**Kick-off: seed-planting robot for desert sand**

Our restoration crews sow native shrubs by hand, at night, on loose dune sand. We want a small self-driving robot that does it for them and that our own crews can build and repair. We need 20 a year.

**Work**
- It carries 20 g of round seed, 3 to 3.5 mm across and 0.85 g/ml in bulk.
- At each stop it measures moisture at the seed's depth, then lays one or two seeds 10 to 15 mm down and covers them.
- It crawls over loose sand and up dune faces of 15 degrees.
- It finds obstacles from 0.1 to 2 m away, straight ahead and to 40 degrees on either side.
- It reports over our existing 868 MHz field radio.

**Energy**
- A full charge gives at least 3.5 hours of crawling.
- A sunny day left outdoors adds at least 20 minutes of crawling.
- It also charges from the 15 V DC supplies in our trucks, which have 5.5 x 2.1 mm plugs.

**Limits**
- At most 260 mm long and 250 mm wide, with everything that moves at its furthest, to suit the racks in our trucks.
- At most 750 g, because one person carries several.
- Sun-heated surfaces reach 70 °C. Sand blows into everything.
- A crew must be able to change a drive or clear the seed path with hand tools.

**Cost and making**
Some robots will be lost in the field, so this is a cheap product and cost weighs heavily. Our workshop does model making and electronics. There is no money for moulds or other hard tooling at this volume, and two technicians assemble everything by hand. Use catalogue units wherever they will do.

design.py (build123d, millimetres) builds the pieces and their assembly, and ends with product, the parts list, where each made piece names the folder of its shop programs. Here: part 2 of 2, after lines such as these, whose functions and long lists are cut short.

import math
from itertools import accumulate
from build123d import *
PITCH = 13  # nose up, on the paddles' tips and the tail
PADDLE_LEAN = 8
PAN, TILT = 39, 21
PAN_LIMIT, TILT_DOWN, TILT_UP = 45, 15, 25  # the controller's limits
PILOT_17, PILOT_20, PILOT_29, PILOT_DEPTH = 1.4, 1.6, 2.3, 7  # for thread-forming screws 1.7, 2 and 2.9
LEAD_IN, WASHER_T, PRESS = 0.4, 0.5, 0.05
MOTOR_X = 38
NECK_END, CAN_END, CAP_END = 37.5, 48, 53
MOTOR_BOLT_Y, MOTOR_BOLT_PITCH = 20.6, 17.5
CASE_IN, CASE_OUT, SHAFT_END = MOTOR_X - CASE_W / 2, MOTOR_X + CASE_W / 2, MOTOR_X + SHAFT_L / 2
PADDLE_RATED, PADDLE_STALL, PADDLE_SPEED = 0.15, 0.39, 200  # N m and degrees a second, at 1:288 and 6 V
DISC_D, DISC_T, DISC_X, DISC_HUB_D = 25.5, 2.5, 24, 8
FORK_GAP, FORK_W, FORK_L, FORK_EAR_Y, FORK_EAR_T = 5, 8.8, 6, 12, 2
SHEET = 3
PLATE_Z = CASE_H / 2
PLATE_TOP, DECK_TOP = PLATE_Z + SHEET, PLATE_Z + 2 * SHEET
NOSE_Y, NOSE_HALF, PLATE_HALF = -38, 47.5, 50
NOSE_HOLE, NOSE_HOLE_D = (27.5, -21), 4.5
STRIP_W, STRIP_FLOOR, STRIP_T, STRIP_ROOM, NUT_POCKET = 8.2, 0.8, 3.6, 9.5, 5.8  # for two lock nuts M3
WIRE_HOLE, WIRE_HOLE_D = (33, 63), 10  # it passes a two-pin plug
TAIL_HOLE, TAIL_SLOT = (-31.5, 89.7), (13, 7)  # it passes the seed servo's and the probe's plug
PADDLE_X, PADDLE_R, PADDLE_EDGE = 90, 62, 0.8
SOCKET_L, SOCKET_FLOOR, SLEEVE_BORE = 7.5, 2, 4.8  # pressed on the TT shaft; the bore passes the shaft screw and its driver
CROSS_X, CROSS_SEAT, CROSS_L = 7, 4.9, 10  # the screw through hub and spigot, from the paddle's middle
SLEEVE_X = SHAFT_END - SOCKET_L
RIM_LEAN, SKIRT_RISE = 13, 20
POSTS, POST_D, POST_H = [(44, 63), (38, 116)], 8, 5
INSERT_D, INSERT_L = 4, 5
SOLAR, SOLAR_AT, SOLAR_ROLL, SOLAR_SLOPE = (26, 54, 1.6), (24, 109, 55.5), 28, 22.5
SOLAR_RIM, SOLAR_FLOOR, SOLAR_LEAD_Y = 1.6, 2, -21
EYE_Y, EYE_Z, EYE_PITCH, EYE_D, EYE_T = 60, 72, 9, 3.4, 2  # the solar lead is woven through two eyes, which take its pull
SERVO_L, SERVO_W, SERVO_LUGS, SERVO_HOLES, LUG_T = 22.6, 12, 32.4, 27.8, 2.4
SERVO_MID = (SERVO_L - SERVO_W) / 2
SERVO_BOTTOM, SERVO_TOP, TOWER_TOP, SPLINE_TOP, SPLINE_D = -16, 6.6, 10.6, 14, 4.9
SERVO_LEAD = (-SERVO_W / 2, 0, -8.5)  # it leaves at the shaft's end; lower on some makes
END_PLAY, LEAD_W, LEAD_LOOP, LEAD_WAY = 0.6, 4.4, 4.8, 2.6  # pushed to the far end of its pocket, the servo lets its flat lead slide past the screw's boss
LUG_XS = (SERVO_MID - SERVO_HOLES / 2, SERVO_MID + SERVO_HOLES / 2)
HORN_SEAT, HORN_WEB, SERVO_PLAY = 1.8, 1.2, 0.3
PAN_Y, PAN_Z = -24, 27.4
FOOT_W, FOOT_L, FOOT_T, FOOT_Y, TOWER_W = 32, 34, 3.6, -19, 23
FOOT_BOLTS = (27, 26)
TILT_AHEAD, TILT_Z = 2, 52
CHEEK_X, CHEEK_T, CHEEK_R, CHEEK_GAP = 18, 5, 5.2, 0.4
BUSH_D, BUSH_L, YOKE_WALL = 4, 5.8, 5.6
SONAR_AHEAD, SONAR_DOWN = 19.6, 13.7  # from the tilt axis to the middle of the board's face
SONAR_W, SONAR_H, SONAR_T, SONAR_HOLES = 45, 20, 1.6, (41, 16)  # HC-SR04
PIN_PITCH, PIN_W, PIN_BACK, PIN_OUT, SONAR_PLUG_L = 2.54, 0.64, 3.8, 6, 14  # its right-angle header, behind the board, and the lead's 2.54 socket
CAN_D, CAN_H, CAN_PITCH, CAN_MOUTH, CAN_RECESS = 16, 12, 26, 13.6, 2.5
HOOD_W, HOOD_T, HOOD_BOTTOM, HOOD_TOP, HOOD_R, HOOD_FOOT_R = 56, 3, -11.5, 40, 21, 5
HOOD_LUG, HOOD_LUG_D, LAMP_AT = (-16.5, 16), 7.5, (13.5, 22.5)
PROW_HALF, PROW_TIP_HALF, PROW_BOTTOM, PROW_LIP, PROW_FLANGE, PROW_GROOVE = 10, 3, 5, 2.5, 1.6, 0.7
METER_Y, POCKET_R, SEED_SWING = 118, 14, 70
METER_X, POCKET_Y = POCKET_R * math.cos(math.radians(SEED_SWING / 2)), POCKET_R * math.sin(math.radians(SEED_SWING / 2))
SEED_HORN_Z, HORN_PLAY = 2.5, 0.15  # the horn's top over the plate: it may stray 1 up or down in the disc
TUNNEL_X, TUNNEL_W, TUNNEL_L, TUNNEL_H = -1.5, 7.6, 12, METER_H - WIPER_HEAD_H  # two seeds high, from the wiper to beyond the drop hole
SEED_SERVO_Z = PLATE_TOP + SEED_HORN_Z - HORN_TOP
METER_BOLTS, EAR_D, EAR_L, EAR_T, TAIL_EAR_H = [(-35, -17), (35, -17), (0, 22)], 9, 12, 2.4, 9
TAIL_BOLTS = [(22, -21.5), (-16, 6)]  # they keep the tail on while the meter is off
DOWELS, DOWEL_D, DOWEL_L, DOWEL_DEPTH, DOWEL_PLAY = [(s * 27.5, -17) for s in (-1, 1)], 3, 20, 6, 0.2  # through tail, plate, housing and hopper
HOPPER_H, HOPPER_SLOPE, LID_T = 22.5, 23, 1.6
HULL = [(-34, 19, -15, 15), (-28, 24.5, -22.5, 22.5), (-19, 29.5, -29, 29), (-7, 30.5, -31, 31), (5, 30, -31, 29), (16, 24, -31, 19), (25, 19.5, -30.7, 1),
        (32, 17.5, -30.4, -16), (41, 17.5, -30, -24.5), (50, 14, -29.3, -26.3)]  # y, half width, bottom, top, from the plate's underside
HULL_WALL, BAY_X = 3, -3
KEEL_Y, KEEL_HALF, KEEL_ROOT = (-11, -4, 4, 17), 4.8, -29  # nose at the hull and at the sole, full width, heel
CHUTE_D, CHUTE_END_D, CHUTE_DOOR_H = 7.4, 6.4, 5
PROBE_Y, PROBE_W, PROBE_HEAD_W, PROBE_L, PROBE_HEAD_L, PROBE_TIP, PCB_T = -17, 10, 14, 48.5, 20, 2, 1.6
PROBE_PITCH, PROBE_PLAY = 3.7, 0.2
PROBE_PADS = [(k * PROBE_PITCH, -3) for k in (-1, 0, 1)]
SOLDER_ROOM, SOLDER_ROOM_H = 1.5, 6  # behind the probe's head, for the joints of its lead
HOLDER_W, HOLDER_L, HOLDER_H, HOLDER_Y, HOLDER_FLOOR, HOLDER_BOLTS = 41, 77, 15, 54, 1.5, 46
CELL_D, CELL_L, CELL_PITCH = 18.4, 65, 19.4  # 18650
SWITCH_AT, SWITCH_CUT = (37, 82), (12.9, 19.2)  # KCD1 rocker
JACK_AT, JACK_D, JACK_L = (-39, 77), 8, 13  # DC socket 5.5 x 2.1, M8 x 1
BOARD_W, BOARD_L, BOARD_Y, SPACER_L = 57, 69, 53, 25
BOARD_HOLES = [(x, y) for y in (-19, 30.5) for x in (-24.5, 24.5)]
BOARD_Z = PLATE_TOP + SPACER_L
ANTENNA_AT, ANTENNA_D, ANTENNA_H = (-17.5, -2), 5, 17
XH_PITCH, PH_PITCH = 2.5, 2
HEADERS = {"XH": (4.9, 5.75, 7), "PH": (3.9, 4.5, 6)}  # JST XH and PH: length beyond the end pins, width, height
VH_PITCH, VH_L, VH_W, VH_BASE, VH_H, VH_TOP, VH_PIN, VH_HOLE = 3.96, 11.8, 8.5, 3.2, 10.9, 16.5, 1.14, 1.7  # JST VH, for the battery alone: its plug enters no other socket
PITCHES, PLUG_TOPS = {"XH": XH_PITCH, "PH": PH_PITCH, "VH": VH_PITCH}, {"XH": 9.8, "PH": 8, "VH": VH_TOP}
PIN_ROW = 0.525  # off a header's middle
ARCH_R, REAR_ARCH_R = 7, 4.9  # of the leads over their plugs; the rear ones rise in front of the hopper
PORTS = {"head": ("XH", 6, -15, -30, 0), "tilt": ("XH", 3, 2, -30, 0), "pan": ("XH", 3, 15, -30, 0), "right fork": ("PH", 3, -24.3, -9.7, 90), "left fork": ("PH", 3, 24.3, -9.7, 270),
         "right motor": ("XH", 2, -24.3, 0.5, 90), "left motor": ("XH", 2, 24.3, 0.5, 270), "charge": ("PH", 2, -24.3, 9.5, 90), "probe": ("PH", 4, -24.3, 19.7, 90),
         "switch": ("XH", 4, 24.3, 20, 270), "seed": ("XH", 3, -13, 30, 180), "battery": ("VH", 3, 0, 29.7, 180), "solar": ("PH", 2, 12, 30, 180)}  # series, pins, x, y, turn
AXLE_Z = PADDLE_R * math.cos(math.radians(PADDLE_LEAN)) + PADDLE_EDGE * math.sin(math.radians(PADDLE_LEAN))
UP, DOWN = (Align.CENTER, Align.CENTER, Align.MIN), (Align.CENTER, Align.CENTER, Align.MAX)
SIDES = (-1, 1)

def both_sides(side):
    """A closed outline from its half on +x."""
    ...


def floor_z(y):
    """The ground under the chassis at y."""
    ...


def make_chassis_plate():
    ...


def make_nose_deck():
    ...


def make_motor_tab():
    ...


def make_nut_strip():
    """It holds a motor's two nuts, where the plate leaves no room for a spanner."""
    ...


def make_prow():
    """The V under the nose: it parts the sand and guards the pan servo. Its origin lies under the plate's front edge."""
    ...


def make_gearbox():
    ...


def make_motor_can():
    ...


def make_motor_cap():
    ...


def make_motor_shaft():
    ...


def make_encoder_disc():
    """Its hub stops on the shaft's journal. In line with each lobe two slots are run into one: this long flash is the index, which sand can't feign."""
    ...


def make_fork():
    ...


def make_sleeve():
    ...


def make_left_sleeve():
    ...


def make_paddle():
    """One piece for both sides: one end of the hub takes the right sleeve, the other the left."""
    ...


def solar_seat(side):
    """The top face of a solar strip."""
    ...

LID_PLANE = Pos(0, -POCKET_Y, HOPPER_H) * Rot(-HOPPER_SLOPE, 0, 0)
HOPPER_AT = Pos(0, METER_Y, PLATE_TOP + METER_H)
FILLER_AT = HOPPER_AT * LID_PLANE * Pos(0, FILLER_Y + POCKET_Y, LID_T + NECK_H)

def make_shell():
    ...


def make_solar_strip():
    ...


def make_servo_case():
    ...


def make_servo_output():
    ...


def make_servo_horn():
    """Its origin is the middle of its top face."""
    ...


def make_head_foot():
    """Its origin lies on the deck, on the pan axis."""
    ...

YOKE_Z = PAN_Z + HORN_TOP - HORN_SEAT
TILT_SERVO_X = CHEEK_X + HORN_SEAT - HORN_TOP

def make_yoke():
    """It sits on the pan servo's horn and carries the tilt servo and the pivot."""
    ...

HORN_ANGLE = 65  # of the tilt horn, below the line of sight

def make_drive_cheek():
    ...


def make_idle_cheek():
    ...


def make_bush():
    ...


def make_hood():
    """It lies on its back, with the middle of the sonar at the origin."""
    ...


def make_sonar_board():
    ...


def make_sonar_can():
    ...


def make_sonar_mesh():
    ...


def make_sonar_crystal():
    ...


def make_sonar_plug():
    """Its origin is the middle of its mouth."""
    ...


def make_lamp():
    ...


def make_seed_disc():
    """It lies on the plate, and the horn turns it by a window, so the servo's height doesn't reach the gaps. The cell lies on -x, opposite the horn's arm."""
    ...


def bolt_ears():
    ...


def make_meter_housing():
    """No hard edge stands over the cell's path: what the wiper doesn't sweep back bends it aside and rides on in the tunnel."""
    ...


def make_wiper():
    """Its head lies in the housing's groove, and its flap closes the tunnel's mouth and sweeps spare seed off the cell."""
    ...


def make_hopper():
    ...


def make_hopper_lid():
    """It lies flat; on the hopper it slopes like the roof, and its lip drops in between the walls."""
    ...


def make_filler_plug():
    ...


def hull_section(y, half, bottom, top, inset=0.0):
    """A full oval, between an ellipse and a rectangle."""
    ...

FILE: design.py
def make_tail():
    """Hull, keel, chute and presser in one. Its origin lies under the plate, beside the meter's axis.
    The keel is a hollow shoe, 12 deep: it holds the sand back while the seed falls to the furrow's floor, and leaves it behind through a low door. The flat sole then presses the sand down."""
    seat, sole = SEED_SERVO_Z - PLATE_Z, floor_z(METER_Y + KEEL_Y[3]) - PLATE_Z
    bay_floor = seat + SERVO_BOTTOM - 2
    keel = [(1, KEEL_Y[0], KEEL_ROOT), (0.8, KEEL_Y[1], sole), *((KEEL_HALF, y, z) for y in KEEL_Y[2:] for z in (KEEL_ROOT, sole))]
    with BuildPart() as bay:  # for the leads, beside the servo
        loft([hull_section(*row, HULL_WALL) for row in HULL[1:6]])
        with Locations((BAY_X, 0, bay_floor)):
            Box(50, 50, 50, align=(Align.MAX, Align.MAX, Align.MIN), mode=Mode.INTERSECT)
    with BuildPart() as tail:
        loft([hull_section(*row) for row in HULL])
        split(bisect_by=Plane.XY, keep=Keep.BOTTOM)
        ConvexPolyhedron([(s * x, y, z) for s in SIDES for x, y, z in keel], align=None)
        add(bay.part, mode=Mode.SUBTRACT)
        extrude(bolt_ears(), -TAIL_EAR_H)
        with Locations((METER_X, -SERVO_MID, 0)):
            Box(SERVO_W + 2 * SERVO_PLAY, SERVO_LUGS + 2 * END_PLAY, -seat, align=DOWN, mode=Mode.SUBTRACT)
            Box(SERVO_W + 2 * SERVO_PLAY, SERVO_L + 2 * END_PLAY, SERVO_PLAY - seat - SERVO_BOTTOM, align=DOWN, mode=Mode.SUBTRACT)
        with Locations(*((METER_X, -y, seat) for y in LUG_XS)):
            Cylinder(PILOT_20 / 2, PILOT_DEPTH, align=DOWN, mode=Mode.SUBTRACT)
        with Locations((METER_X, -SERVO_LEAD[0], bay_floor)):  # the servo's lead turns under it, and is laid into the bay from above
            Box(LEAD_W, 2 * LEAD_LOOP + 1, SERVO_LEAD[2] - SERVO_BOTTOM + 2.8, align=UP, mode=Mode.SUBTRACT)
            with Locations((LEAD_W / 2, -LEAD_LOOP, 0)):
                Box(METER_X + LEAD_W - BAY_X, 8, -4 * seat, align=(Align.MAX, Align.MAX, Align.MIN), mode=Mode.SUBTRACT)
        with Locations((TAIL_HOLE[0], TAIL_HOLE[1] - METER_Y, 0)):  # way out for both leads
            Box(34, 13, 9, align=DOWN, mode=Mode.SUBTRACT)
        with Locations((0, POCKET_Y, sole)):  # chute, and the door in the keel's heel
            Cone(CHUTE_END_D / 2, CHUTE_D / 2, -sole, align=UP, mode=Mode.SUBTRACT)
            Box(CHUTE_END_D - 0.2, KEEL_Y[3], CHUTE_DOOR_H, align=(Align.CENTER, Align.MIN, Align.MIN), mode=Mode.SUBTRACT)
        with Locations((0, PROBE_Y, 0)):
            Box(PCB_T + 2 * PROBE_PLAY, PROBE_W + 2 * PROBE_PLAY, PROBE_L, align=DOWN, mode=Mode.SUBTRACT)
            Box(PCB_T + 2 * PROBE_PLAY, PROBE_HEAD_W + 2 * PROBE_PLAY, PROBE_HEAD_L + PROBE_PLAY, align=DOWN, mode=Mode.SUBTRACT)
            Box(2 - BAY_X, PROBE_HEAD_W - 2, PROBE_HEAD_L - 1, align=(Align.MAX, Align.CENTER, Align.MAX), mode=Mode.SUBTRACT)  # room for the probe's parts and lead
            Box(PCB_T / 2 + SOLDER_ROOM, PROBE_HEAD_W - 2, SOLDER_ROOM_H, align=(Align.MIN, Align.CENTER, Align.MAX), mode=Mode.SUBTRACT)
        with Locations(*METER_BOLTS):
            Cylinder(INSERT_D / 2, INSERT_L + 2, align=DOWN, mode=Mode.SUBTRACT)
        with Locations(*TAIL_BOLTS):
            Cylinder(PILOT_29 / 2, PILOT_DEPTH + 1, align=DOWN, mode=Mode.SUBTRACT)
        with Locations(*DOWELS):
            Cylinder((DOWEL_D - PRESS) / 2, DOWEL_DEPTH, align=DOWN, mode=Mode.SUBTRACT)
    return tail.part


def make_probe():
    """A capacitive moisture probe, ahead of the keel. The head carries the oscillator; the electrodes are buried in the blade's laminate, and lie 7 to 16 deep, round the seed's depth, when the body rests."""
    with BuildPart() as probe:
        with BuildSketch() as outline:
            Polygon(*both_sides([(PROBE_W / 2 - PROBE_TIP, -PROBE_L), (PROBE_W / 2, PROBE_TIP - PROBE_L), (PROBE_W / 2, -PROBE_HEAD_L), (PROBE_HEAD_W / 2, -PROBE_HEAD_L), (PROBE_HEAD_W / 2, 0)]), align=None)
            fillet(outline.vertices(), 0.6)
        extrude(amount=PCB_T)
    return probe.part


# ---------------------------------------------------------------- electrics

def make_controller_board():
    with BuildPart() as board:
        with BuildSketch():
            RectangleRounded(BOARD_W, BOARD_L, 2)
            with Locations(*BOARD_HOLES):
                Circle(1.6, mode=Mode.SUBTRACT)
            _, pins, x, y, _ = PORTS["battery"]
            with Locations((x, y - PIN_ROW)), GridLocations(VH_PITCH, 0, pins, 1):
                Circle(VH_HOLE / 2, mode=Mode.SUBTRACT)
        extrude(amount=PCB_T)
    return board.part


def header_size(series, pins):
    ends, width, height = HEADERS[series]
    return (pins - 1) * PITCHES[series] + ends, width, height


def make_socket(series, pins):
    length, width, height = header_size(series, pins)
    with BuildPart() as socket:
        Box(length, width, height, align=UP)
        with Locations((0, 0, 2)):
            Box(length - 1.6, width - 1.6, height, align=UP, mode=Mode.SUBTRACT)
            with Locations((0, -width / 2, 0)):  # keyway
                Box(1.4, 2, height, align=UP, mode=Mode.SUBTRACT)
    return socket.part


def make_plug(series, pins):
    length, width, height = header_size(series, pins)
    with BuildPart() as plug:
        with Locations((0, 0, 2)):
            Box(length - 1.55, width - 1.6, PLUG_TOPS[series] - 2, align=UP)
            with Locations((0, 0.8 - width / 2, 0)):  # key
                Box(1.2, 1.4, height - 2, align=UP)
        with Locations((0, 0, PLUG_TOPS[series])):
            Box(length - 0.2, width - 1.6, 1, align=DOWN)
    return plug.part


def make_battery_socket():
    with BuildPart() as socket:
        Box(VH_L, VH_W, VH_BASE, align=UP)
        with Locations((0, VH_W / 2, 0)):  # the wall that keys and latches the plug
            Box(VH_L - 2.4, 1.7, VH_H - 1.5, align=(Align.CENTER, Align.MAX, Align.MIN))
        with Locations((0, PIN_ROW, 0)), GridLocations(VH_PITCH, 0, 3, 1):
            Box(VH_PIN, VH_PIN, VH_H, align=UP)
    return socket.part


def make_battery_plug():
    with BuildPart() as plug:
        with Locations((0, VH_W / 2 - 1.8, VH_BASE)):
            Box(VH_L, VH_W - 1.8, VH_TOP - VH_BASE, align=(Align.CENTER, Align.MAX, Align.MIN))
        with BuildSketch(Plane.YZ), Locations((VH_W / 2, VH_TOP)):  # latch
            Polygon((-2, -5), (0.1, -5), (0.1, -10), (1.4, -10), (1.4, 0), (0.1, 0), (0.1, -3.5), (-2, -3.5), align=None)
        extrude(amount=2.5, both=True)
        with Locations((0, PIN_ROW, 0)), GridLocations(VH_PITCH, 0, 3, 1):
            Box(VH_PIN - 0.02, VH_PIN - 0.02, VH_H + 1, align=UP, mode=Mode.SUBTRACT)
    return plug.part


def make_charge_socket():
    with BuildPart() as jack:
        Cylinder(5, 2, align=UP)
        Cylinder(JACK_D / 2, 8, align=DOWN)
        Cylinder(3.25, JACK_L, align=DOWN)
        with Locations((0, 0, 2)):
            Cylinder(2.85, 10.5, align=DOWN, mode=Mode.SUBTRACT)
        with Locations((0, 0, 0.5)):
            Cylinder(1.05, 10, align=DOWN)
    return jack.part


def make_antenna():
    with BuildPart() as antenna:
        Cylinder(0.6, 2, align=UP)
        Cone(1.1, 0.6, 1, align=UP)  # solder
        with Locations((0, 0, 2)):
            Cylinder(ANTENNA_D / 2, ANTENNA_H - 2, align=UP)
        fillet(antenna.edges().group_by(Axis.Z)[-1], 1)
    return antenna.part


def make_cell_holder():
    with BuildPart() as holder:
        Box(HOLDER_W, HOLDER_L, HOLDER_H, align=UP)
        with Locations((0, 0, HOLDER_FLOOR)):
            Box(CELL_PITCH + CELL_D, HOLDER_L - 3, HOLDER_H, align=UP, mode=Mode.SUBTRACT)
        for s in SIDES:  # lips that snap over the cells
            with BuildSketch(Plane.XZ):
                Polygon(*[(s * (HOLDER_W / 2 - x), HOLDER_H - z) for x, z in ((1.6, 2), (1.6, 0), (2.2, 0.7))][::s], align=None)
            extrude(amount=12, both=True)
        with Locations((0, 0, HOLDER_FLOOR + CELL_D / 2)), GridLocations(CELL_PITCH, (HOLDER_L + CELL_L) / 2 - 1, 2, 2):  # spring contacts
            Cylinder(3, (HOLDER_L - CELL_L) / 2 - 1, rotation=(90, 0, 0))
        with GridLocations(0, HOLDER_BOLTS, 1, 2):
            Cylinder(1.6, HOLDER_FLOOR, align=UP, mode=Mode.SUBTRACT)
    return holder.part


def make_cell():
    with BuildPart() as cell:
        Cylinder(CELL_D / 2, CELL_L - 1.2, align=UP)
        chamfer(cell.edges().filter_by(GeomType.CIRCLE), 0.4)
        Cylinder(3.3, CELL_L, align=UP)
    return cell.part


def make_switch():
    with BuildPart() as switch:
        Box(21, 15, 2, align=UP)
        Box(19, 12.7, 11, align=DOWN)
        with BuildSketch(Plane.XZ):
            Polygon((-8.3, 2), (8.3, 2), (8.3, 5.1), (-8.3, 3), align=None)
        extrude(amount=5, both=True)
        with GridLocations(7, 0, 2, 1):
            Box(0.8, 4.8, 17.1, align=DOWN)
    return switch.part


# ---------------------------------------------------------------- fasteners

def make_pan_screw(d, length, head_d, head_h, pointed=False):
    with BuildPart() as screw:
        with BuildSketch(Plane.XZ):
            tip = [(0.1 * d, -length), (d / 2, 0.8 * d - length)] if pointed else [(0.38 * d, -length), (d / 2, 0.12 * d - length)]
            Polygon((0, -length), *tip, (d / 2, 0), (head_d / 2, 0), (head_d / 2, head_h / 2), (0.32 * head_d, head_h), (0, head_h), align=None)
        revolve(axis=Axis.Z)
        with Locations((0, 0, head_h)):
            for turn in (0, 90):
                Box(0.5 * head_d, 0.12 * head_d, head_h / 2, rotation=(0, 0, turn), align=DOWN, mode=Mode.SUBTRACT)
    return screw.part


def make_dowel():
    with BuildPart() as dowel:
        Cylinder(DOWEL_D / 2, DOWEL_L, align=UP)
        chamfer(dowel.edges().filter_by(GeomType.CIRCLE), 0.3)
    return dowel.part


def make_hexagon(d, flats, height):
    """A spacer tapped through, or the body of a nut."""
    with BuildPart() as hexagon:
        with BuildSketch():
            RegularPolygon(flats / 2, 6, major_radius=False)
            Circle(d / 2, mode=Mode.SUBTRACT)
        extrude(amount=height)
    return hexagon.part


def make_lock_nut(d, flats, hexagon_h, height):
    with BuildPart() as nut:
        add(make_hexagon(d, flats, hexagon_h))
        with Locations((0, 0, hexagon_h)):  # collar with the nylon ring
            Cone(0.47 * flats, 0.4 * flats, height - hexagon_h, align=UP)
            Cylinder(d / 2, height, align=UP, mode=Mode.SUBTRACT)
    return nut.part


def make_ring(bore, outside, height, align=UP):
    """A washer or a heat-set insert."""
    with BuildPart() as ring:
        Cylinder(outside / 2, height, align=align)
        Cylinder(bore / 2, height, align=align, mode=Mode.SUBTRACT)
    return ring.part


# ---------------------------------------------------------------- places

FLIP = Rot(180, 0, 0)
CHASSIS = Pos(0, 0, AXLE_Z) * Rot(-PITCH, 0, 0)
AXLES = {s: CHASSIS * Rot(PITCH + s * PADDLE_LEAN, 0, 0) for s in SIDES}
HAND = {s: Rot(0, 90 - 90 * s, 0) for s in SIDES}  # turns +x outward
OUTWARD = {s: Rot(0, 90 * s, 0) for s in SIDES}  # turns +z outward
MOTORS = [CHASSIS * Pos(s * MOTOR_X, 0, 0) * HAND[s] for s in SIDES]
MOTOR_BOLTS = [CHASSIS * Pos(0, MOTOR_BOLT_Y, k * MOTOR_BOLT_PITCH / 2) * OUTWARD[s] for s in SIDES for k in SIDES]
FORK_BOLTS = [CHASSIS * Pos(s * DISC_X, k * FORK_EAR_Y, 0) for s in SIDES for k in SIDES]
FOOT_PLACES = [CHASSIS * Pos(s * FOOT_BOLTS[0] / 2, FOOT_Y + k * FOOT_BOLTS[1] / 2, 0) for s in SIDES for k in SIDES]
HOLDER_PLACES = [CHASSIS * Pos(0, HOLDER_Y + s * HOLDER_BOLTS / 2, 0) for s in SIDES]
POST_PLACES = [CHASSIS * Pos(s * x, y, 0) for x, y in POSTS for s in SIDES]
SPACER_PLACES = [CHASSIS * Pos(x, BOARD_Y + y, 0) for x, y in BOARD_HOLES]
TURRET = CHASSIS * Pos(0, PAN_Y, 0) * Rot(0, 0, PAN)
PIVOT = TURRET * Pos(0, -TILT_AHEAD, TILT_Z)
HEAD = PIVOT * Rot(-TILT, 0, 0)
SONAR = HEAD * Pos(0, -SONAR_AHEAD, -SONAR_DOWN) * Rot(90, 0, 0)
SONAR_PLUG = SONAR * Pos(0, SONAR_H / 2, -SONAR_T - PIN_BACK)
LAMP = SONAR * Pos(*LAMP_AT, -SONAR_T - HOOD_T - 1)
CHEEKS = {s: HEAD * Location(Plane((s * CHEEK_X, 0, 0), x_dir=(0, -1, 0), z_dir=(s, 0, 0))) for s in SIDES}
METER = CHASSIS * Pos(0, METER_Y, 0)
SEED_DISC = METER * Pos(METER_X, 0, PLATE_TOP) * Rot(0, 0, SEED_SWING / 2)
SERVOS = [CHASSIS * Pos(0, PAN_Y, PAN_Z) * Rot(0, 0, 90), PIVOT * Location(Plane((TILT_SERVO_X, 0, 0), x_dir=(0, 1, 0), z_dir=(1, 0, 0))),
          METER * Pos(METER_X, 0, SEED_SERVO_Z) * Rot(0, 0, -90)]
HORNS = [TURRET * Pos(0, 0, YOKE_Z + HORN_SEAT) * Rot(0, 0, 90), CHEEKS[1] * Pos(0, 0, HORN_SEAT) * Rot(0, 0, HORN_ANGLE), SEED_DISC * Pos(0, 0, SEED_HORN_Z)]
BOARD = CHASSIS * Pos(0, BOARD_Y, BOARD_Z)
SOCKETS = {name: BOARD * Pos(x, y, PCB_T) * Rot(0, 0, turn) for name, (*_, x, y, turn) in PORTS.items()}
PORTS_WITH = {kind: [name for name, port in PORTS.items() if port[:2] == kind] for kind in sorted({port[:2] for port in PORTS.values() if port[0] in HEADERS})}
PROBE = METER * Location(Plane((PCB_T / 2, PROBE_Y, PLATE_Z - PROBE_PLAY), x_dir=(0, -1, 0), z_dir=(-1, 0, 0)))
SWITCH = CHASSIS * Pos(*SWITCH_AT, PLATE_Z) * FLIP * Rot(0, 0, 90)
JACK = CHASSIS * Pos(*JACK_AT, PLATE_Z) * FLIP


def connector(half, series, pins):
    """The piece's name for a port's "Socket" or "Plug"."""
    return {"XH": f"{half} {pins}-pin", "PH": f"{half} PH {pins}-pin", "VH": f"Battery {half.lower()}"}[series]


def point(place, *at):
    return list((place * Pos(*at)).position)


def way(place, *along):
    return list((place * Pos(*along)).position - place.position)


def stop(at, across=(0, 0, 0), heading=None, place=CHASSIS, body="chassis"):
    """A point of a lead: its cores lie side by side, "across" apart."""
    return body, Vector(point(place, *at)), Vector(way(place, *across)), heading and Vector(way(place, *heading))


def plug_in(port, shift=0.0, order=1, reach=ARCH_R):
    """The last two points of a lead: it arches in over the board's edge (a negative reach: from the middle) and drops into its plug."""
    series, *_, turn = PORTS[port]
    out, top = reach if turn % 180 else -reach, PLUG_TOPS[series]
    across = (order * PITCHES[series], 0, 0)
    return stop((shift, out, top + abs(out)), across, (0, -out, 0), SOCKETS[port]), stop((shift, 0, top), across, (0, 0, -1), SOCKETS[port])


def solar_tag(side, pole, heading=(0, 0, -1)):
    return stop((1.5 * pole, SOLAR_LEAD_Y, -SOLAR[2]), heading=heading, place=CHASSIS * solar_seat(side))


def solar_loop(pole):
    """From behind the shell's lug through both its eyes, and on in a slack loop of 200, so that the shell lies beside the robot while the plug goes in."""
    rear, front, apart = EYE_Y + EYE_PITCH / 2, EYE_Y - EYE_PITCH / 2, 0.65 * pole
    weave = [((7, rear + 6, -1), (0, -1, 0.1)), ((1.5, rear, 0), (-1, 0, 0)), ((-1.5, rear, 0), (-1, 0, 0)), ((-6, EYE_Y, 0), (0, -1, 0)), ((-1.5, front, 0), (1, 0, 0)), ((1.5, front, 0), (1, 0, 0))]
    slack = [(17, 52, 67), (27, 40, 62), (17, 29, 63), (-16, 29, 63), (-27, 38, 62), (-17, 47, 63), (2, 45, 62), (12, 58, 60)]
    return [*(stop((x, y, EYE_Z + z + apart), heading=heading) for (x, y, z), heading in weave), *(stop((x, y, z + apart)) for x, y, z in slack),
            *plug_in("solar", -pole * PH_PITCH / 2, reach=-ARCH_R)]


def lead(colours, *stops, d=1.2):
    """One cable for each core."""
    cores = []
    for k, colour in enumerate(colours):
        at = [middle + across * (k - (len(colours) - 1) / 2) for _, middle, across, _ in stops]
        legs = [(b - a).normalized() for a, b in zip(at, at[1:])]
        headings = [(given or a + b).normalized() for (*_, given), a, b in zip(stops, legs[:1] + legs, legs + legs[-1:])]
        cores.append({"d": d, "finish": f"{colour} rubber", "through": [[s[0], list(p), list(h)] for s, p, h in zip(stops, at, headings)]})
    return cores


def copies(name, *numbers):
    return [f"{name}-{n}" for n in numbers]


def put(names, place, along, travel=40):
    return {"put": [names] if isinstance(names, str) else names, "from": way(place, *along), "travel": travel}


if __name__ == "__main__":
    tab, gearbox, motor_can, motor_cap, motor_shaft = make_motor_tab(), make_gearbox(), make_motor_can(), make_motor_cap(), make_motor_shaft()
    encoder_disc, fork, paddle, solar_strip, dowel = make_encoder_disc(), make_fork(), make_paddle(), make_solar_strip(), make_dowel()
    servo_case, servo_output, servo_horn = make_servo_case(), make_servo_output(), make_servo_horn()
    sonar_can, sonar_mesh, cell = make_sonar_can(), make_sonar_mesh(), make_cell()
    socket, plug = {kind: make_socket(*kind) for kind in PORTS_WITH}, {kind: make_plug(*kind) for kind in PORTS_WITH}
    m2 = {length: make_pan_screw(2, length, 4, 1.6) for length in (8, 14)}
    m3 = {length: make_pan_screw(3, length, 5.6, 2.4) for length in (8, 10, 20, 30)}
    tapping = {length: make_pan_screw(2, length, 3.8, 1.66, True) for length in (6.5, 8, CROSS_L, 12)}
    sonar_screw, nut_strip = make_pan_screw(1.7, 10, 3.2, 1.4, True), make_nut_strip()
    tail_screw, shaft_screw = make_pan_screw(2.9, 9.5, 5.5, 2.4, True), make_pan_screw(2.3, 8, 4.4, 1.9, True)
    nut_m2, nut_m3, spacer, insert = make_lock_nut(2, 4, 1.6, 2.2), make_lock_nut(3, 5.5, 2.4, 4), make_hexagon(3, 5, SPACER_L), make_ring(3, INSERT_D, INSERT_L, DOWN)

    assembly = Compound(children=[
        CHASSIS * Pos(0, 0, PLATE_Z) * make_chassis_plate(),  # Chassis plate-1
        CHASSIS * Pos(0, 0, PLATE_TOP) * make_nose_deck(),  # Nose deck-1
        CHASSIS * Pos(0, NOSE_Y, PLATE_Z) * make_prow(),  # Prow-1

        *[CHASSIS * Location(Plane.YZ.offset(s * x - SHEET / 2)) * Pos(MOTOR_BOLT_Y, 0, 0) * tab for s in SIDES for x in (CASE_IN - SHEET / 2, CASE_OUT + SHEET / 2)],  # Motor tab
        *[place * gearbox for place in MOTORS],  # Gearbox
        *[place * motor_can for place in MOTORS],  # Motor can
        *[place * motor_cap for place in MOTORS],  # Motor end cap
        *[AXLES[s] * Pos(s * MOTOR_X, 0, 0) * HAND[s] * motor_shaft for s in SIDES],  # Motor shaft
        *[AXLES[s] * Pos(s * DISC_X, 0, 0) * HAND[s] * encoder_disc for s in SIDES],  # Encoder disc
        *[CHASSIS * Pos(s * DISC_X, 0, PLATE_TOP) * fork for s in SIDES],  # Optical fork
        AXLES[-1] * Pos(-SLEEVE_X, 0, 0) * HAND[-1] * make_sleeve(),  # Sleeve-1
        AXLES[1] * Pos(SLEEVE_X, 0, 0) * make_left_sleeve(),  # Left sleeve-1
        *[AXLES[s] * Pos(s * PADDLE_X, 0, 0) * paddle for s in SIDES],  # Paddle
        *[AXLES[s] * OUTWARD[s] * Pos(0, 0, SHAFT_END + SOCKET_FLOOR) * shaft_screw for s in SIDES],  # Shaft screw
        *[AXLES[s] * Pos(s * (PADDLE_X - CROSS_X), CROSS_SEAT, 0) * Rot(-90, 0, 0) * tapping[CROSS_L] for s in SIDES],  # Paddle screw
        *[place * Pos(0, 0, CASE_OUT + SHEET) * m3[30] for place in MOTOR_BOLTS],  # Motor bolt
        *[CHASSIS * Pos(0, MOTOR_BOLT_Y, 0) * OUTWARD[s] * Pos(0, 0, CASE_IN - SHEET) * FLIP * nut_strip for s in SIDES],  # Nut strip
        *[place * Pos(0, 0, CASE_IN - SHEET - STRIP_FLOOR) * FLIP * nut_m3 for place in MOTOR_BOLTS],  # Nut M3
        *[place * Pos(0, 0, PLATE_Z) * FLIP * nut_m3 for place in HOLDER_PLACES],  # Nut M3
        *[place * Pos(0, 0, PLATE_TOP + FORK_EAR_T) * m2[8] for place in FORK_BOLTS],  # Fork screw
        *[place * Pos(0, 0, DECK_TOP + FOOT_T) * m2[14] for place in FOOT_PLACES],  # Foot bolt
        *[place * Pos(0, 0, PLATE_Z) * FLIP * nut_m2 for place in FORK_BOLTS],  # Nut M2
        *[place * Pos(0, 0, PLATE_Z - PROW_FLANGE) * FLIP * nut_m2 for place in FOOT_PLACES],  # Nut M2
        CHASSIS * Pos(0, PAN_Y, DECK_TOP) * make_head_foot(),  # Head foot-1
        *[place * servo_case for place in SERVOS],  # Servo
        *[place * servo_output for place in SERVOS],  # Servo output
        *[place * servo_horn for place in HORNS],  # Servo horn
        *[place * Pos(0, 0, web) * tapping[6.5] for place, web in zip(HORNS, (HORN_WEB, HORN_WEB, 0))],  # Horn screw
        *[place * Pos(x, 0, LUG_T) * tapping[8] for place in SERVOS for x in LUG_XS],  # Lug screw
        TURRET * Pos(0, 0, YOKE_Z) * make_yoke(),  # Yoke-1
        CHEEKS[1] * make_drive_cheek(),  # Drive cheek-1
        CHEEKS[-1] * make_idle_cheek(),  # Idle cheek-1
        PIVOT * OUTWARD[-1] * Pos(0, 0, CHEEK_X - CHEEK_GAP) * make_bush(),  # Pivot bush-1
        PIVOT * OUTWARD[-1] * Pos(0, 0, CHEEK_X - CHEEK_GAP + BUSH_L) * make_ring(2.7, 6, WASHER_T),  # Pivot washer-1
        PIVOT * OUTWARD[-1] * Pos(0, 0, CHEEK_X - CHEEK_GAP + BUSH_L + WASHER_T) * tapping[12],  # Pivot screw-1
        SONAR * Pos(0, 0, -SONAR_T - HOOD_T) * make_hood(),  # Hood-1
        SONAR * make_sonar_board(),  # Sonar board-1
        *[SONAR * Pos(s * CAN_PITCH / 2, 0, 0) * sonar_can for s in SIDES],  # Sonar can
        *[SONAR * Pos(s * CAN_PITCH / 2, 0, CAN_H - CAN_RECESS) * sonar_mesh for s in SIDES],  # Sonar mesh
        SONAR * Pos(0, 2.5 - SONAR_H / 2, 0) * make_sonar_crystal(),  # Sonar crystal-1
        SONAR_PLUG * make_sonar_plug(),  # Sonar plug-1
        *[SONAR * Pos(s * SONAR_HOLES[0] / 2, k * SONAR_HOLES[1] / 2, 0) * sonar_screw for s in SIDES for k in SIDES],  # Sonar screw
        LAMP * make_lamp(),  # Lamp-1
        METER * Pos(0, 0, PLATE_Z) * make_tail(),  # Tail-1
        PROBE * make_probe(),  # Moisture probe-1
        SEED_DISC * make_seed_disc(),  # Seed disc-1
        METER * Pos(0, 0, PLATE_TOP) * make_meter_housing(),  # Meter housing-1
        METER * Pos(TUNNEL_X, 0, PLATE_TOP + TUNNEL_H) * Rot(90, 0, 0) * make_wiper(),  # Wiper-1
        CHASSIS * HOPPER_AT * make_hopper(),  # Hopper-1
        CHASSIS * HOPPER_AT * LID_PLANE * make_hopper_lid(),  # Hopper lid-1
        CHASSIS * FILLER_AT * make_filler_plug(),  # Filler plug-1
        *[METER * Pos(x, y, PLATE_TOP) * tail_screw for x, y in TAIL_BOLTS],  # Tail screw
        *[METER * Pos(x, y, PLATE_Z - DOWEL_DEPTH) * dowel for x, y in DOWELS],  # Dowel
        *[CHASSIS * HOPPER_AT * Pos(x, y, EAR_T) * m3[20] for x, y in METER_BOLTS],  # Meter screw
        CHASSIS * Pos(0, HOLDER_Y, PLATE_TOP) * make_cell_holder(),  # Cell holder-1
        *[CHASSIS * Pos(s * CELL_PITCH / 2, HOLDER_Y + s * CELL_L / 2, PLATE_TOP + HOLDER_FLOOR + CELL_D / 2) * Rot(s * 90, 0, 0) * cell for s in SIDES],  # Cell
        SWITCH * make_switch(),  # Main switch-1
        JACK * make_charge_socket(),  # Charge socket-1
        CHASSIS * Pos(*JACK_AT, PLATE_TOP) * Rot(0, 0, 30) * make_hexagon(JACK_D, 13, 4),  # Socket nut-1
        *[place * Pos(0, 0, PLATE_TOP) * Rot(0, 0, 30) * spacer for place in SPACER_PLACES],  # Spacer
        BOARD * make_controller_board(),  # Controller board-1
        BOARD * Pos(*ANTENNA_AT, PCB_T) * make_antenna(),  # Antenna-1
        *[SOCKETS[name] * socket["XH", 2] for name in PORTS_WITH["XH", 2]],  # Socket 2-pin
        *[SOCKETS[name] * socket["XH", 3] for name in PORTS_WITH["XH", 3]],  # Socket 3-pin
        *[SOCKETS[name] * socket["XH", 4] for name in PORTS_WITH["XH", 4]],  # Socket 4-pin
        *[SOCKETS[name] * socket["XH", 6] for name in PORTS_WITH["XH", 6]],  # Socket 6-pin
        *[SOCKETS[name] * socket["PH", 2] for name in PORTS_WITH["PH", 2]],  # Socket PH 2-pin
        *[SOCKETS[name] * socket["PH", 3] for name in PORTS_WITH["PH", 3]],  # Socket PH 3-pin
        *[SOCKETS[name] * socket["PH", 4] for name in PORTS_WITH["PH", 4]],  # Socket PH 4-pin
        *[SOCKETS[name] * plug["XH", 2] for name in PORTS_WITH["XH", 2]],  # Plug 2-pin
        *[SOCKETS[name] * plug["XH", 3] for name in PORTS_WITH["XH", 3]],  # Plug 3-pin
        *[SOCKETS[name] * plug["XH", 4] for name in PORTS_WITH["XH", 4]],  # Plug 4-pin
        *[SOCKETS[name] * plug["XH", 6] for name in PORTS_WITH["XH", 6]],  # Plug 6-pin
        *[SOCKETS[name] * plug["PH", 2] for name in PORTS_WITH["PH", 2]],  # Plug PH 2-pin
        *[SOCKETS[name] * plug["PH", 3] for name in PORTS_WITH["PH", 3]],  # Plug PH 3-pin
        *[SOCKETS[name] * plug["PH", 4] for name in PORTS_WITH["PH", 4]],  # Plug PH 4-pin
        SOCKETS["battery"] * make_battery_socket(),  # Battery socket-1
        SOCKETS["battery"] * make_battery_plug(),  # Battery plug-1
        *[place * Pos(0, 0, PLATE_TOP + HOLDER_FLOOR) * m3[10] for place in HOLDER_PLACES],  # Holder screw
        *[place * Pos(0, 0, PLATE_Z) * FLIP * m3[8] for place in SPACER_PLACES],  # Screw M3x8
        *[place * Pos(0, 0, BOARD_Z + PCB_T) * m3[8] for place in SPACER_PLACES],  # Screw M3x8
        *[place * Pos(0, 0, PLATE_Z) * FLIP * m3[8] for place in POST_PLACES],  # Screw M3x8
        CHASSIS * Rot(-RIM_LEAN, 0, 0) * make_shell(),  # Shell-1
        *[place * Pos(0, 0, PLATE_TOP) * FLIP * insert for place in POST_PLACES],  # Insert
        *[METER * Pos(x, y, PLATE_Z) * insert for x, y in METER_BOLTS],  # Insert
        *[CHASSIS * solar_seat(s) * solar_strip for s in SIDES],  # Solar strip
    ])

    X, Y, Z, BELOW, AHEAD = (1, 0, 0), (0, 1, 0), (0, 0, 1), (0, 0, -1), (0, -1, 0)
    WHITE, BLACK, SERVO_CORES, PAIR = "white plastic", "black plastic", ("brown", "red", "orange"), ("red", "black")
    GEARMOTOR, SERVO, HC_SR04 = "TT gear motor 1:288, 3 to 6 V, 0.15 A, stall 1.1 A", "SG90 micro servo 5 V, stall 0.75 A", "HC-SR04 ultrasonic sensor 5 V 15 mA"
    HANDS = [(1, -1, "right"), (2, 1, "left")]
    made = lambda name, material, finish: {name: {"folder": name.lower().replace(" ", "_"), "material": material, "finish": finish}}
    unit = lambda name, material, finish, grams, **more: {"bought": name, "material": material, "finish": finish, "grams": grams, **more}
    tapped = lambda d, pitch, start, end: {"male": False, "d": d, "pitch": pitch, "from": start, "to": end}
    plugged = [[f"{connector(half, *kind)}-{k + 1}" for half in ("Socket", "Plug")] for kind, names in PORTS_WITH.items() for k in range(len(names))] + [["Battery socket-1", "Battery plug-1"]]
    sleeves, solar_plug = {1: "Sleeve-1", 2: "Left sleeve-1"}, f"Plug PH 2-pin-{PORTS_WITH['PH', 2].index('solar') + 1}"
    turned = lambda angle: {f"{hand} paddle": angle - s * PADDLE_LEAN for _, s, hand in HANDS}  # both in step, from upright
    pan, tilt = lambda angle: angle - PAN, lambda angle: angle - TILT

    product = {
        "name": "A'seedbot desert seed-planting robot",
        "yearly": 20,
        "pieces": {
            **{k: v for name in ("Chassis plate", "Nose deck", "Motor tab") for k, v in made(name, "acrylic", "clear").items()},
            **{k: v for name in ("Shell", "Paddle", "Sleeve", "Left sleeve", "Nut strip", "Prow", "Hood", "Tail", "Seed disc", "Meter housing", "Hopper", "Hopper lid") for k, v in made(name, "ASA", WHITE).items()},
            **{k: v for name in ("Head foot", "Yoke", "Drive cheek", "Idle cheek", "Encoder disc") for k, v in made(name, "ASA", BLACK).items()},
            **made("Wiper", "silicone", "white rubber"),
            **made("Controller board", "FR4", "#14306e plastic"),
            **made("Moisture probe", "FR4", BLACK),
            "Gearbox": unit(GEARMOTOR, "ABS", "#e8a80c plastic", 12),
            "Motor can": unit(GEARMOTOR, "steel DC01", "zinc steel", 15),
            "Motor end cap": unit(GEARMOTOR, "PA6", BLACK, 1.5),
            "Motor shaft": unit(GEARMOTOR, "acetal (POM)", WHITE, 2),
            "Optical fork": unit("slotted optical switch 3.3 V, 5 mm gap, with leads", "PC", BLACK, 1),
            "Servo": unit(SERVO, "PC", "#10142a plastic", 8.4),
            "Servo output": unit(SERVO, "acetal (POM)", WHITE, 0.6),
            "Servo horn": unit("one-armed horn for 20-tooth 4.9 spline", "PA6", WHITE, 0.2),
            "Sonar board": unit(HC_SR04, "FR4", "#12305c plastic", 3.2),
            "Sonar can": unit(HC_SR04, "aluminium 5052-H32", "aluminium", 2.1),
            "Sonar mesh": unit(HC_SR04, "PA6", BLACK, 0.1),
            "Sonar crystal": unit(HC_SR04, "steel DC01", "nickel", 0.5),
            "Sonar plug": unit("four-way 2.54 crimp socket, 14 long", "PA6", BLACK, 0.6),
            "Lamp": {"bought": "LED 3", "finish": "red plastic"},
            "Solar strip": unit("solar cell laminate 54 x 26, 8 V 30 mA", "FR4", "#101a3c plastic", 4.5),  # 16 cells, 9.6 V without load
            "Cell holder": unit("holder for two 18650 in series, 7.4 V, with balancing protection circuit and 10k thermistor", "PP", BLACK, 16),
            "Cell": {"bought": "CELL 18650", "finish": "#c0281e plastic", "grams": 45},  # INR18650-P26A, 2.6 Ah: it may be charged up to 60 C
            "Antenna": unit("868 MHz helical antenna, sleeved", "phosphor bronze", BLACK, 0.8),
            "Main switch": {"bought": "SWITCH rocker", "finish": BLACK},
            "Charge socket": {"bought": "JACK 5.5x2.1"},
            "Socket nut": {"bought": "ISO4035 M8x1"},
            "Battery socket": unit("JST VH header B3P-VH, 10 A", "PA6", WHITE, 0.7),
            "Battery plug": unit("JST VH plug VHR-3N with crimp contacts, 10 A", "PA6", WHITE, 0.9),
            "Filler plug": unit("silicone blanking plug for a 14 mm bore", "silicone", "white rubber", 2.2),
            **{connector("Socket", series, pins): unit(f"JST XH header B{pins}B-XH-A, 3 A", "PA6", WHITE, 0.12 * pins) for series, pins in PORTS_WITH if series == "XH"},
            **{connector("Plug", series, pins): unit(f"JST XH plug XHP-{pins} with crimp contacts, 3 A", "PA6", WHITE, 0.1 * pins) for series, pins in PORTS_WITH if series == "XH"},
            **{connector("Socket", series, pins): unit(f"JST PH header B{pins}B-PH-K-S, 2 A", "PA6", WHITE, 0.07 * pins) for series, pins in PORTS_WITH if series == "PH"},
            **{connector("Plug", series, pins): unit(f"JST PH plug PHR-{pins} with crimp contacts, 2 A", "PA6", WHITE, 0.05 * pins) for series, pins in PORTS_WITH if series == "PH"},
            "Spacer": unit("hexagon spacer M3 x 25, female both ends", "brass C360", "brass", 3.2, threads=[tapped(3, 0.5, [0, 0, 0], [0, 0, SPACER_L])]),
            "Pivot bush": unit("brass spacer bush 4 x 2.3 x 5.8", "brass C360", "brass", 0.4),
            "Pivot washer": {"bought": "ISO7089 M2.5"},
            "Pivot screw": {"bought": "TAPPING 2x12"},
            "Shaft screw": {"bought": "TAPPING 2.3x8"},
            "Paddle screw": {"bought": "TAPPING 2x10"},
            "Motor bolt": {"bought": "ISO7045 M3x30"},
            "Screw M3x8": {"bought": "ISO7045 M3x8"},
            "Holder screw": {"bought": "ISO7045 M3x10"},
            "Fork screw": {"bought": "ISO7045 M2x8"},
            "Foot bolt": {"bought": "ISO7045 M2x14", "finish": "blackened steel"},
            "Horn screw": {"bought": "TAPPING 2x6.5"},
            "Lug screw": {"bought": "TAPPING 2x8"},
            "Sonar screw": {"bought": "TAPPING 1.7x10", "finish": "blackened steel"},
            "Tail screw": {"bought": "TAPPING 2.9x9.5"},
            "Meter screw": {"bought": "ISO7045 M3x20"},
            "Dowel": {"bought": "ISO2338 3x20"},
            "Nut M2": {"bought": "ISO10511 M2"},
            "Nut M3": {"bought": "ISO10511 M3"},
            "Insert": {"bought": "INSERT M3x5"},
        },
        "bodies": {
            "chassis": ["Chassis plate-1"],
            **{f"{hand} paddle": [sleeves[n], *(f"{name}-{n}" for name in ("Motor shaft", "Encoder disc", "Shaft screw", "Paddle", "Paddle screw"))] for n, _, hand in HANDS},
            "yoke": ["Servo output-1", "Servo horn-1", "Horn screw-1", "Yoke-1", "Servo-2", *copies("Lug screw", 3, 4), "Pivot bush-1", "Pivot washer-1", "Pivot screw-1"],
            "head": ["Servo output-2", "Servo horn-2", "Horn screw-2", "Drive cheek-1", "Idle cheek-1", "Hood-1", "Sonar board-1", *copies("Sonar can", 1, 2), *copies("Sonar mesh", 1, 2),
                     "Sonar crystal-1", "Sonar plug-1", *copies("Sonar screw", 1, 2, 3, 4), "Lamp-1"],
            "seed disc": ["Servo output-3", "Servo horn-3", "Horn screw-3", "Seed disc-1"],
        },
        "joins": [
            *[[hub, f"Motor shaft-{n}", "press"] for n in (1, 2) for hub in (f"Encoder disc-{n}", sleeves[n])],
            *[[f"Paddle-{n}", sleeves[n], "press"] for n in (1, 2)],
            *[[f"Servo horn-{n}", f"Servo output-{n}", "press"] for n in (1, 2, 3)],  # a spline carries the torque
            *[[name, "Shell-1", "press"] for name in copies("Insert", 1, 2, 3, 4)],  # their knurls are melted in
            *[[name, "Tail-1", "press"] for name in copies("Insert", 5, 6, 7) + copies("Dowel", 1, 2)],
            ["Moisture probe-1", "Tail-1", "glue"],  # epoxy fills the slot, and keeps sand and damp from the probe's head
            ["Sonar plug-1", "Sonar board-1", "press"],
            *[[name, "Shell-1", "glue"] for name in copies("Solar strip", 1, 2)],
            *[[name, "Cell holder-1", "snap"] for name in copies("Cell", 1, 2)],
            *[[header, "Controller board-1", "solder"] for header, _ in plugged],
            *[[housing, header, "press"] for header, housing in plugged],  # two small barbs or a latch hold each plug
            ["Antenna-1", "Controller board-1", "solder"],
            ["Main switch-1", "Chassis plate-1", "snap"],
            ["Lamp-1", "Hood-1", "glue"],
            ["Hopper lid-1", "Hopper-1", "glue"],
            ["Filler plug-1", "Hopper lid-1", "press"],
        ],
        "joints": [
            *[{"name": f"{hand} paddle", "type": "hinge", "on": "chassis", "moves": f"{hand} paddle", "at": point(CHASSIS, s * MOTOR_X, 0, 0), "axis": X} for _, s, hand in HANDS],
            {"name": "head pan", "type": "hinge", "on": "chassis", "moves": "yoke", "at": point(SERVOS[0], 0, 0, TOWER_TOP), "axis": way(CHASSIS, *Z), "range": [pan(-PAN_LIMIT), pan(PAN_LIMIT)]},
            {"name": "head tilt", "type": "hinge", "on": "yoke", "moves": "head", "at": point(SERVOS[1], 0, 0, TOWER_TOP), "axis": way(PIVOT, -1, 0, 0), "range": [tilt(-TILT_DOWN), tilt(TILT_UP)]},
            {"name": "seed disc", "type": "hinge", "on": "chassis", "moves": "seed disc", "at": point(SERVOS[2], 0, 0, TOWER_TOP), "axis": way(CHASSIS, *BELOW), "range": [0, SEED_SWING]},
        ],
        # At 6 V the gearmotor of 1:48 stalls at 0.078 and runs at 200 rpm; the same case at 1:288 gives 0.39 and 33 rpm, and doesn't roll back when stopped.
        # After switch-on each paddle turns to its index, and the count is set anew there twice a turn. The drives are cut if no slot passes for a second.
        "drives": [
            *[{"joint": f"{hand} paddle", "by": [f"Gearbox-{n}", f"Motor shaft-{n}"], "rated": PADDLE_RATED, "peak": PADDLE_STALL, "speed": PADDLE_SPEED} for n, _, hand in HANDS],
            *[{"joint": joint, "by": [f"Servo-{n}", f"Servo output-{n}"], "rated": 0.04, "peak": 0.127, "speed": 460} for n, joint in enumerate(("head pan", "head tilt", "seed disc"), 1)],
        ],
        "tools": [{"on": "Hopper-1", "at": point(CHASSIS * HOPPER_AT, 0, -POCKET_Y, HOPPER_H / 2), "payload_kg": 0.02}],
        # Parked along the sun's path, the robot gains about 2 Wh a day and sleeps on 0.1 mA, or 0.02 Wh. Crawling takes 4 W: four hours on full cells, half an hour on a day's charge.
        # Rails: SUN 16 V 30 mA from the two solar strips in series (solar port) and DC 15 V 0.3 A from the charge socket (charge port), each through a diode into the charger,
        # which keeps its input at 12.8 V or more and works from 3 to 55 C. BAT 7.4 V from the two cells in series (battery port, with the thermistor), through the 3 A fuse and the reverse-polarity FET to the charger,
        # and on through the main switch (switch port), which cuts every drive. +3V3 0.25 A from a regulator that is always on, for controller and radio.
        # Only while the controller is awake: +5V 3 A from the step-down converter, +3V3S 0.3 A from that, and the motor bridge.
        # Gearmotors: the switched battery through the TB6612FNG (1.2 A a bridge), pulsed down to 6 V, where they take 0.5 A in the heave and stall at 1.1 A; motor ports.
        # Servos: +5V and a pulse each, 2.3 A if all stall; pan, tilt and seed ports.
        # Sonar (+5V, trigger, echo) and lamp: head port. Optical forks: +3V3S, fork ports. Moisture probe: +3V3S, probe port. There are no brakes and no fans.
        # The sonar hangs upside down: from the robot's right its pins are ground, echo, trigger and +5V, on ways 4 to 1 of the head port.
        # Plugs: XH with 2 ways for the gearmotors, 3 for the servos, 4 for the switch (the middle two are wired) and 6 for the head;
        # PH with 2 ways for the charger's two sources, 3 for the forks and 4 for the probe (the last is empty); VH for the battery.
        "cables": [
            *[core for s, hand, k, colour in ((-1, "right", 1, "red"), (-1, "right", -1, "black"), (1, "left", -1, "black")) for core in lead(
                [colour], stop((s * MOTOR_X, CAP_END + 2, k * 7.5), heading=Y), stop((s * (WIRE_HOLE[0] + k * 1.5), WIRE_HOLE[1] + 1, 7.5 + k * 7.5), heading=Z),
                stop((s * 39, 55.5 - k * 1.2, 46)), *plug_in(f"{hand} motor", s * k * XH_PITCH / 2))],
            *lead(["red"], stop((MOTOR_X, CAP_END + 2, 7.5), heading=Y), stop((WIRE_HOLE[0] + 2.5, WIRE_HOLE[1] - 1, 15), heading=Z), stop((40, 50, 24)), stop((42, 20, 23)), stop((45, 2, 20)),
                  stop((49, -7, 13)), stop((46.5, -14, 7)), stop((41, -17.5, 5.5)), stop((34, -19.5, 5.5)), stop((*NOSE_HOLE, PLATE_Z + 1), heading=Z), stop((*NOSE_HOLE, DECK_TOP), heading=Z),
                  stop((32, -16, 24)), stop((42, 4, 26)), stop((42, 38, 34)), stop((40, 51.5, 48)), *plug_in("left motor", XH_PITCH / 2)),
            *[core for _, s, hand in HANDS for core in lead(
                ["black"] * 3, stop((s * DISC_X, 0, PLATE_TOP + 4), (0, 1.3, 0), Z), stop((s * 31, 9, 27), (-s, 0.5, 0.7)), stop((s * 39, 38, 44), (0, 1.5, -0.5)), *plug_in(f"{hand} fork", order=-s))],
            *lead(SERVO_CORES, stop(SERVO_LEAD, (0, 1.05, 0), (-1, 0, 0), SERVOS[0]), stop((3.9, -33.5, 18.5), (0, -0.72, 0.72), X), stop((7.8, -29.6, 18.5), (0.72, 0, 0.72), Y),
                  stop((7.8, -2, 18.5), (0.72, 0, 0.72), Y), stop((13, 9, 30), (1.4, 0, 0)), stop((15, 8, 49), (1.6, 0, 0)), *plug_in("pan"), d=1),
            *lead(["black"] * 3, stop(SERVO_LEAD, (0, 1.05, 0), (-1, 0, 0), SERVOS[1], "yoke"), stop((-3.9, -12, 55.9), (0.9, 0.4, 0.5), Z, TURRET, "yoke"),
                  stop((-3.9, -8, 59.6), (1.05, 0, 0), Y, TURRET, "yoke"), stop((-3.9, 13.5, 58.9), (1.05, 0, 0), Y, TURRET, "yoke"), stop((-3.9, 21, 51), (1.05, 0, 0), None, TURRET, "yoke"),
                  stop((-8, 3, 40), (0, -0.8, 1)), stop((16, 2, 32), (0, 0, 1.4)),
                  stop((38, 2, 32), (-1.2, 0, 1)), stop((32, 3, 46), (-1, 0, -1)), stop((11, 5, 57), (0.5, 1.3, 0)), *plug_in("tilt"), d=1),
            *lead(["black"] * 4, stop((0, SONAR_PLUG_L, 0), (PIN_PITCH, 0, 0), Y, SONAR_PLUG, "head"), stop((0, SONAR_PLUG_L + 4.5, -4.5), (2, 0, 0), BELOW, SONAR_PLUG, "head"),
                  stop((-12, 5, 62), (1, 1, 0), None, TURRET, "yoke"), stop((-26, -13, 48), (0.6, 0.6, 1.8)), stop((-38, 0, 34), (1.4, 0, -1.4)), stop((-34, 8, 23), (1, -0.8, 1)),
                  stop((-24, 10, 33), (0, -1.5, 0)), stop((-19, 8, 49), (-1.5, 0, 0)), *plug_in("head", -XH_PITCH, -1)),
            *lead(["black"] * 2, stop((0, 0, -4), (2, 0, 0), BELOW, LAMP, "head"), stop((4, 5, 63), (1, 1, 0), None, TURRET, "yoke"), stop((-17, -7, 53), (1, 1, 0)), stop((-26, 1, 40), (1.4, 0, 0)),
                  stop((-21, 4, 29), (0, 0, 1.4)), stop((-12, 7, 36), (-1.4, 0, 0)), stop((-10, 8, 50), (-1.5, 0, 0)), *plug_in("head", 2 * XH_PITCH, -1)),
            *lead(("black", "yellow", "red"), stop((0, HOLDER_Y + HOLDER_L / 2 - 0.7, PLATE_TOP + HOLDER_H), (2.5, 0, 0), Z), stop((0, 92.5, 56), (VH_PITCH, 0, 0), Z),
                  *plug_in("battery", order=-1, reach=REAR_ARCH_R), d=1.4),
            *lead(["red"] * 2, stop((0, 0, -17.1), (7, 0, 0), BELOW, SWITCH), stop((39, 76, 47), (0, -3, 0)), *plug_in("switch"), d=1.4),
            *lead(PAIR, stop((0, 0, -JACK_L), (0, -3, 0), BELOW, JACK), stop((-38.5, 71, 38), (0, 2, 1)), stop((-38, 64, 50), (0, 2.5, 0)), *plug_in("charge")),
            *lead(SERVO_CORES[::-1], stop(SERVO_LEAD, (0, 1.05, 0), (-1, 0, 0), SERVOS[2]), stop((METER_X, 128.3, -11.3), (1.05, 0, 0), BELOW), stop((METER_X, 124, -15.5), (1.05, 0, 0), AHEAD),
                  stop((METER_X, 120, -15.5), (1.05, 0, 0), AHEAD), stop((6, 114.5, -15.5), (0, -1.05, 0), (-1, 0, 0)), stop((-2, 114.5, -14.5), (0, -1.05, 0)), stop((-13, 107, -7), (0.5, -0.9, 0)),
                  stop((-17, 97, 1), (0.7, -0.8, 0)), stop((-23, 91, 5), (0, -1.05, 0)),
                  stop((TAIL_HOLE[0] + 2, TAIL_HOLE[1], PLATE_TOP), (0, -1.05, 0), Z), stop((-25, 91.5, 33), (0.8, -0.8, 0)), stop((-13, 92.8, 50), (2, 0, 0), Z),
                  *plug_in("seed", order=-1, reach=REAR_ARCH_R), d=1),
            *lead(("red", "yellow", "black"), stop((*PROBE_PADS[1], PCB_T), (PROBE_PITCH, 0, 0), Z, PROBE), stop((-12, 99, 8), (0.6, -1.6, 0)), stop((-21, 92.5, 7.5), (0.6, -1.2, 0)),
                  stop((-29, 90, 6.5), (0, -1.3, 0)), stop((TAIL_HOLE[0] - 3, TAIL_HOLE[1], PLATE_TOP), (0, -1.3, 0), Z), stop((-39, 80, 45), (0, -1.4, 0)), *plug_in("probe", -PH_PITCH / 2, -1)),
            *lead(["black"], solar_tag(-1, -1), stop((-18, 78, 59)), stop((-9, 73, 65)), stop((1, 76, 68), heading=X), *solar_loop(-1)),
            *lead(["red"], solar_tag(1, 1), stop((19, 79, 59)), stop((12, 76, 66)), *solar_loop(1)),
            *lead(["red"], solar_tag(-1, 1), stop((-13, 81, 61)), stop((0, 80, 65), heading=X), stop((13, 81, 62)), solar_tag(1, -1, Z)),
        ],
        "order": [
            {"put": ["Chassis plate-1"]},
            put(copies("Optical fork", 1, 2), CHASSIS, Z), put(copies("Fork screw", 1, 2, 3, 4), CHASSIS, Z), put(copies("Nut M2", 1, 2, 3, 4), CHASSIS, BELOW),
            put(copies("Motor tab", 1, 3), CHASSIS, Z),
            *[step for n, s, hand in HANDS for step in (
                {"group": f"{hand} drive", "steps": [{"put": [f"{name}-{n}" for name in ("Gearbox", "Motor can", "Motor end cap", "Motor shaft")]}, put(f"Encoder disc-{n}", CHASSIS, (-s, 0, 0), 15)]},
                put(f"@{hand} drive", CHASSIS, BELOW),
                {"group": f"{hand} nuts", "steps": [{"put": [f"Nut strip-{n}"]}, put(copies("Nut M3", 2 * n - 1, 2 * n), CHASSIS, (-s, 0, 0), 15)]},
                put(f"@{hand} nuts", CHASSIS, BELOW), put(f"Motor tab-{2 * n}", CHASSIS, (s, 0, 0)), put(copies("Motor bolt", 2 * n - 1, 2 * n), CHASSIS, (s, 0, 0)))],
            put("Main switch-1", CHASSIS, BELOW), put("Charge socket-1", CHASSIS, BELOW), put("Socket nut-1", CHASSIS, Z),
            {"group": "foot", "steps": [{"put": ["Head foot-1"]}, put(["Servo-1", "Servo output-1"], CHASSIS, Z), put(copies("Lug screw", 1, 2), CHASSIS, Z)]},
            put("Nose deck-1", CHASSIS, Z), put("@foot", CHASSIS, Z), put(copies("Foot bolt", 1, 2, 3, 4), CHASSIS, Z), put("Prow-1", CHASSIS, BELOW), put(copies("Nut M2", 5, 6, 7, 8), CHASSIS, BELOW),
            {"group": "tail", "steps": [{"put": ["Tail-1"]}, put(copies("Insert", 5, 6, 7) + copies("Dowel", 1, 2), CHASSIS, Z), put(["Servo-3", "Servo output-3"], CHASSIS, Z),
                                        put(copies("Lug screw", 5, 6), CHASSIS, Z), put("Moisture probe-1", CHASSIS, Z, 55)]},
            put("@tail", CHASSIS, BELOW), put(copies("Tail screw", 1, 2), CHASSIS, Z),
            put("Servo horn-3", CHASSIS, Z), put("Horn screw-3", CHASSIS, Z), put("Seed disc-1", CHASSIS, Z), put("Meter housing-1", CHASSIS, Z), put("Wiper-1", CHASSIS, Z), put("Hopper-1", CHASSIS, Z),
            put(copies("Meter screw", 1, 2, 3), CHASSIS, Z), put("Hopper lid-1", CHASSIS, Z),
            put("Cell holder-1", CHASSIS, Z), put(copies("Holder screw", 1, 2), CHASSIS, Z), put(copies("Nut M3", 5, 6), CHASSIS, BELOW),
            put(copies("Spacer", 1, 2, 3, 4), CHASSIS, Z), put(copies("Screw M3x8", 1, 2, 3, 4), CHASSIS, BELOW), put(copies("Cell", 1, 2), CHASSIS, Z),
            {"group": "board", "steps": [{"put": ["Controller board-1"]}, put(["Antenna-1", *(header for header, _ in plugged)], CHASSIS, Z)]},
            put("@board", CHASSIS, Z), put(copies("Screw M3x8", 5, 6, 7, 8), CHASSIS, Z),
            put("Servo horn-1", CHASSIS, Z), put("Yoke-1", CHASSIS, Z), put("Horn screw-1", CHASSIS, Z),
            put(["Servo-2", "Servo output-2"], PIVOT, Z), put(copies("Lug screw", 3, 4), PIVOT, X, 15),
            put("Servo horn-2", PIVOT, X, 15), put("Drive cheek-1", PIVOT, X, 15), put("Horn screw-2", PIVOT, X, 15),
            *[put(name, PIVOT, (-1, 0, 0), 20) for name in ("Idle cheek-1", "Pivot bush-1", "Pivot washer-1", "Pivot screw-1")],
            {"group": "hood", "steps": [{"put": ["Hood-1"]}, put("Lamp-1", SONAR, BELOW, 15)]}, put("@hood", SONAR, Z),
            put(["Sonar board-1", *copies("Sonar can", 1, 2), *copies("Sonar mesh", 1, 2), "Sonar crystal-1"], SONAR, Z),
            put(copies("Sonar screw", 1, 2, 3, 4), SONAR, Z), put("Sonar plug-1", SONAR, Y, 25),
            put([housing for _, housing in plugged if housing != solar_plug], CHASSIS, Z, 20),
            *[step for n, s, _ in HANDS for step in (
                *(put(name, CHASSIS, (s, 0, 0), 70) for name in (sleeves[n], f"Shaft screw-{n}", f"Paddle-{n}")), put(f"Paddle screw-{n}", AXLES[s], Y, 20))],
            {"group": "shell", "steps": [{"put": ["Shell-1"]}, put(copies("Insert", 1, 2, 3, 4), CHASSIS, BELOW, 20), *[put(f"Solar strip-{n}", CHASSIS * solar_seat(s), Z, 20) for n, s, _ in HANDS]]},

            put(solar_plug, CHASSIS, Z, 20), put("@shell", CHASSIS, Z, 110), put(copies("Screw M3x8", 9, 10, 11, 12), CHASSIS, BELOW), put("Filler plug-1", CHASSIS * FILLER_AT, Z, 20),
        ],
        "show": [
            {"move": {"head pan": pan(-40), "head tilt": tilt(5)}, "seconds": 0.8},
            {"move": {**turned(90), "head pan": pan(0), "head tilt": tilt(-10)}, "seconds": 0.9},
            *[{"move": {"seed disc": angle}, "seconds": 0.35} for angle in (SEED_SWING, 0, SEED_SWING, 0)],
            {"move": {**turned(360), "head tilt": tilt(0)}, "seconds": 1.7, "steady": True},
            {"move": {"right paddle": 720, "left paddle": 720, "head pan": 0, "head tilt": 0}, "seconds": 2.2, "steady": True},
        ],
        "spec": {"grams": 600, "volts": 7.4, "loads": [{"joint": f"{hand} paddle", "newton_metres": PADDLE_STALL} for _, _, hand in HANDS]},
    }
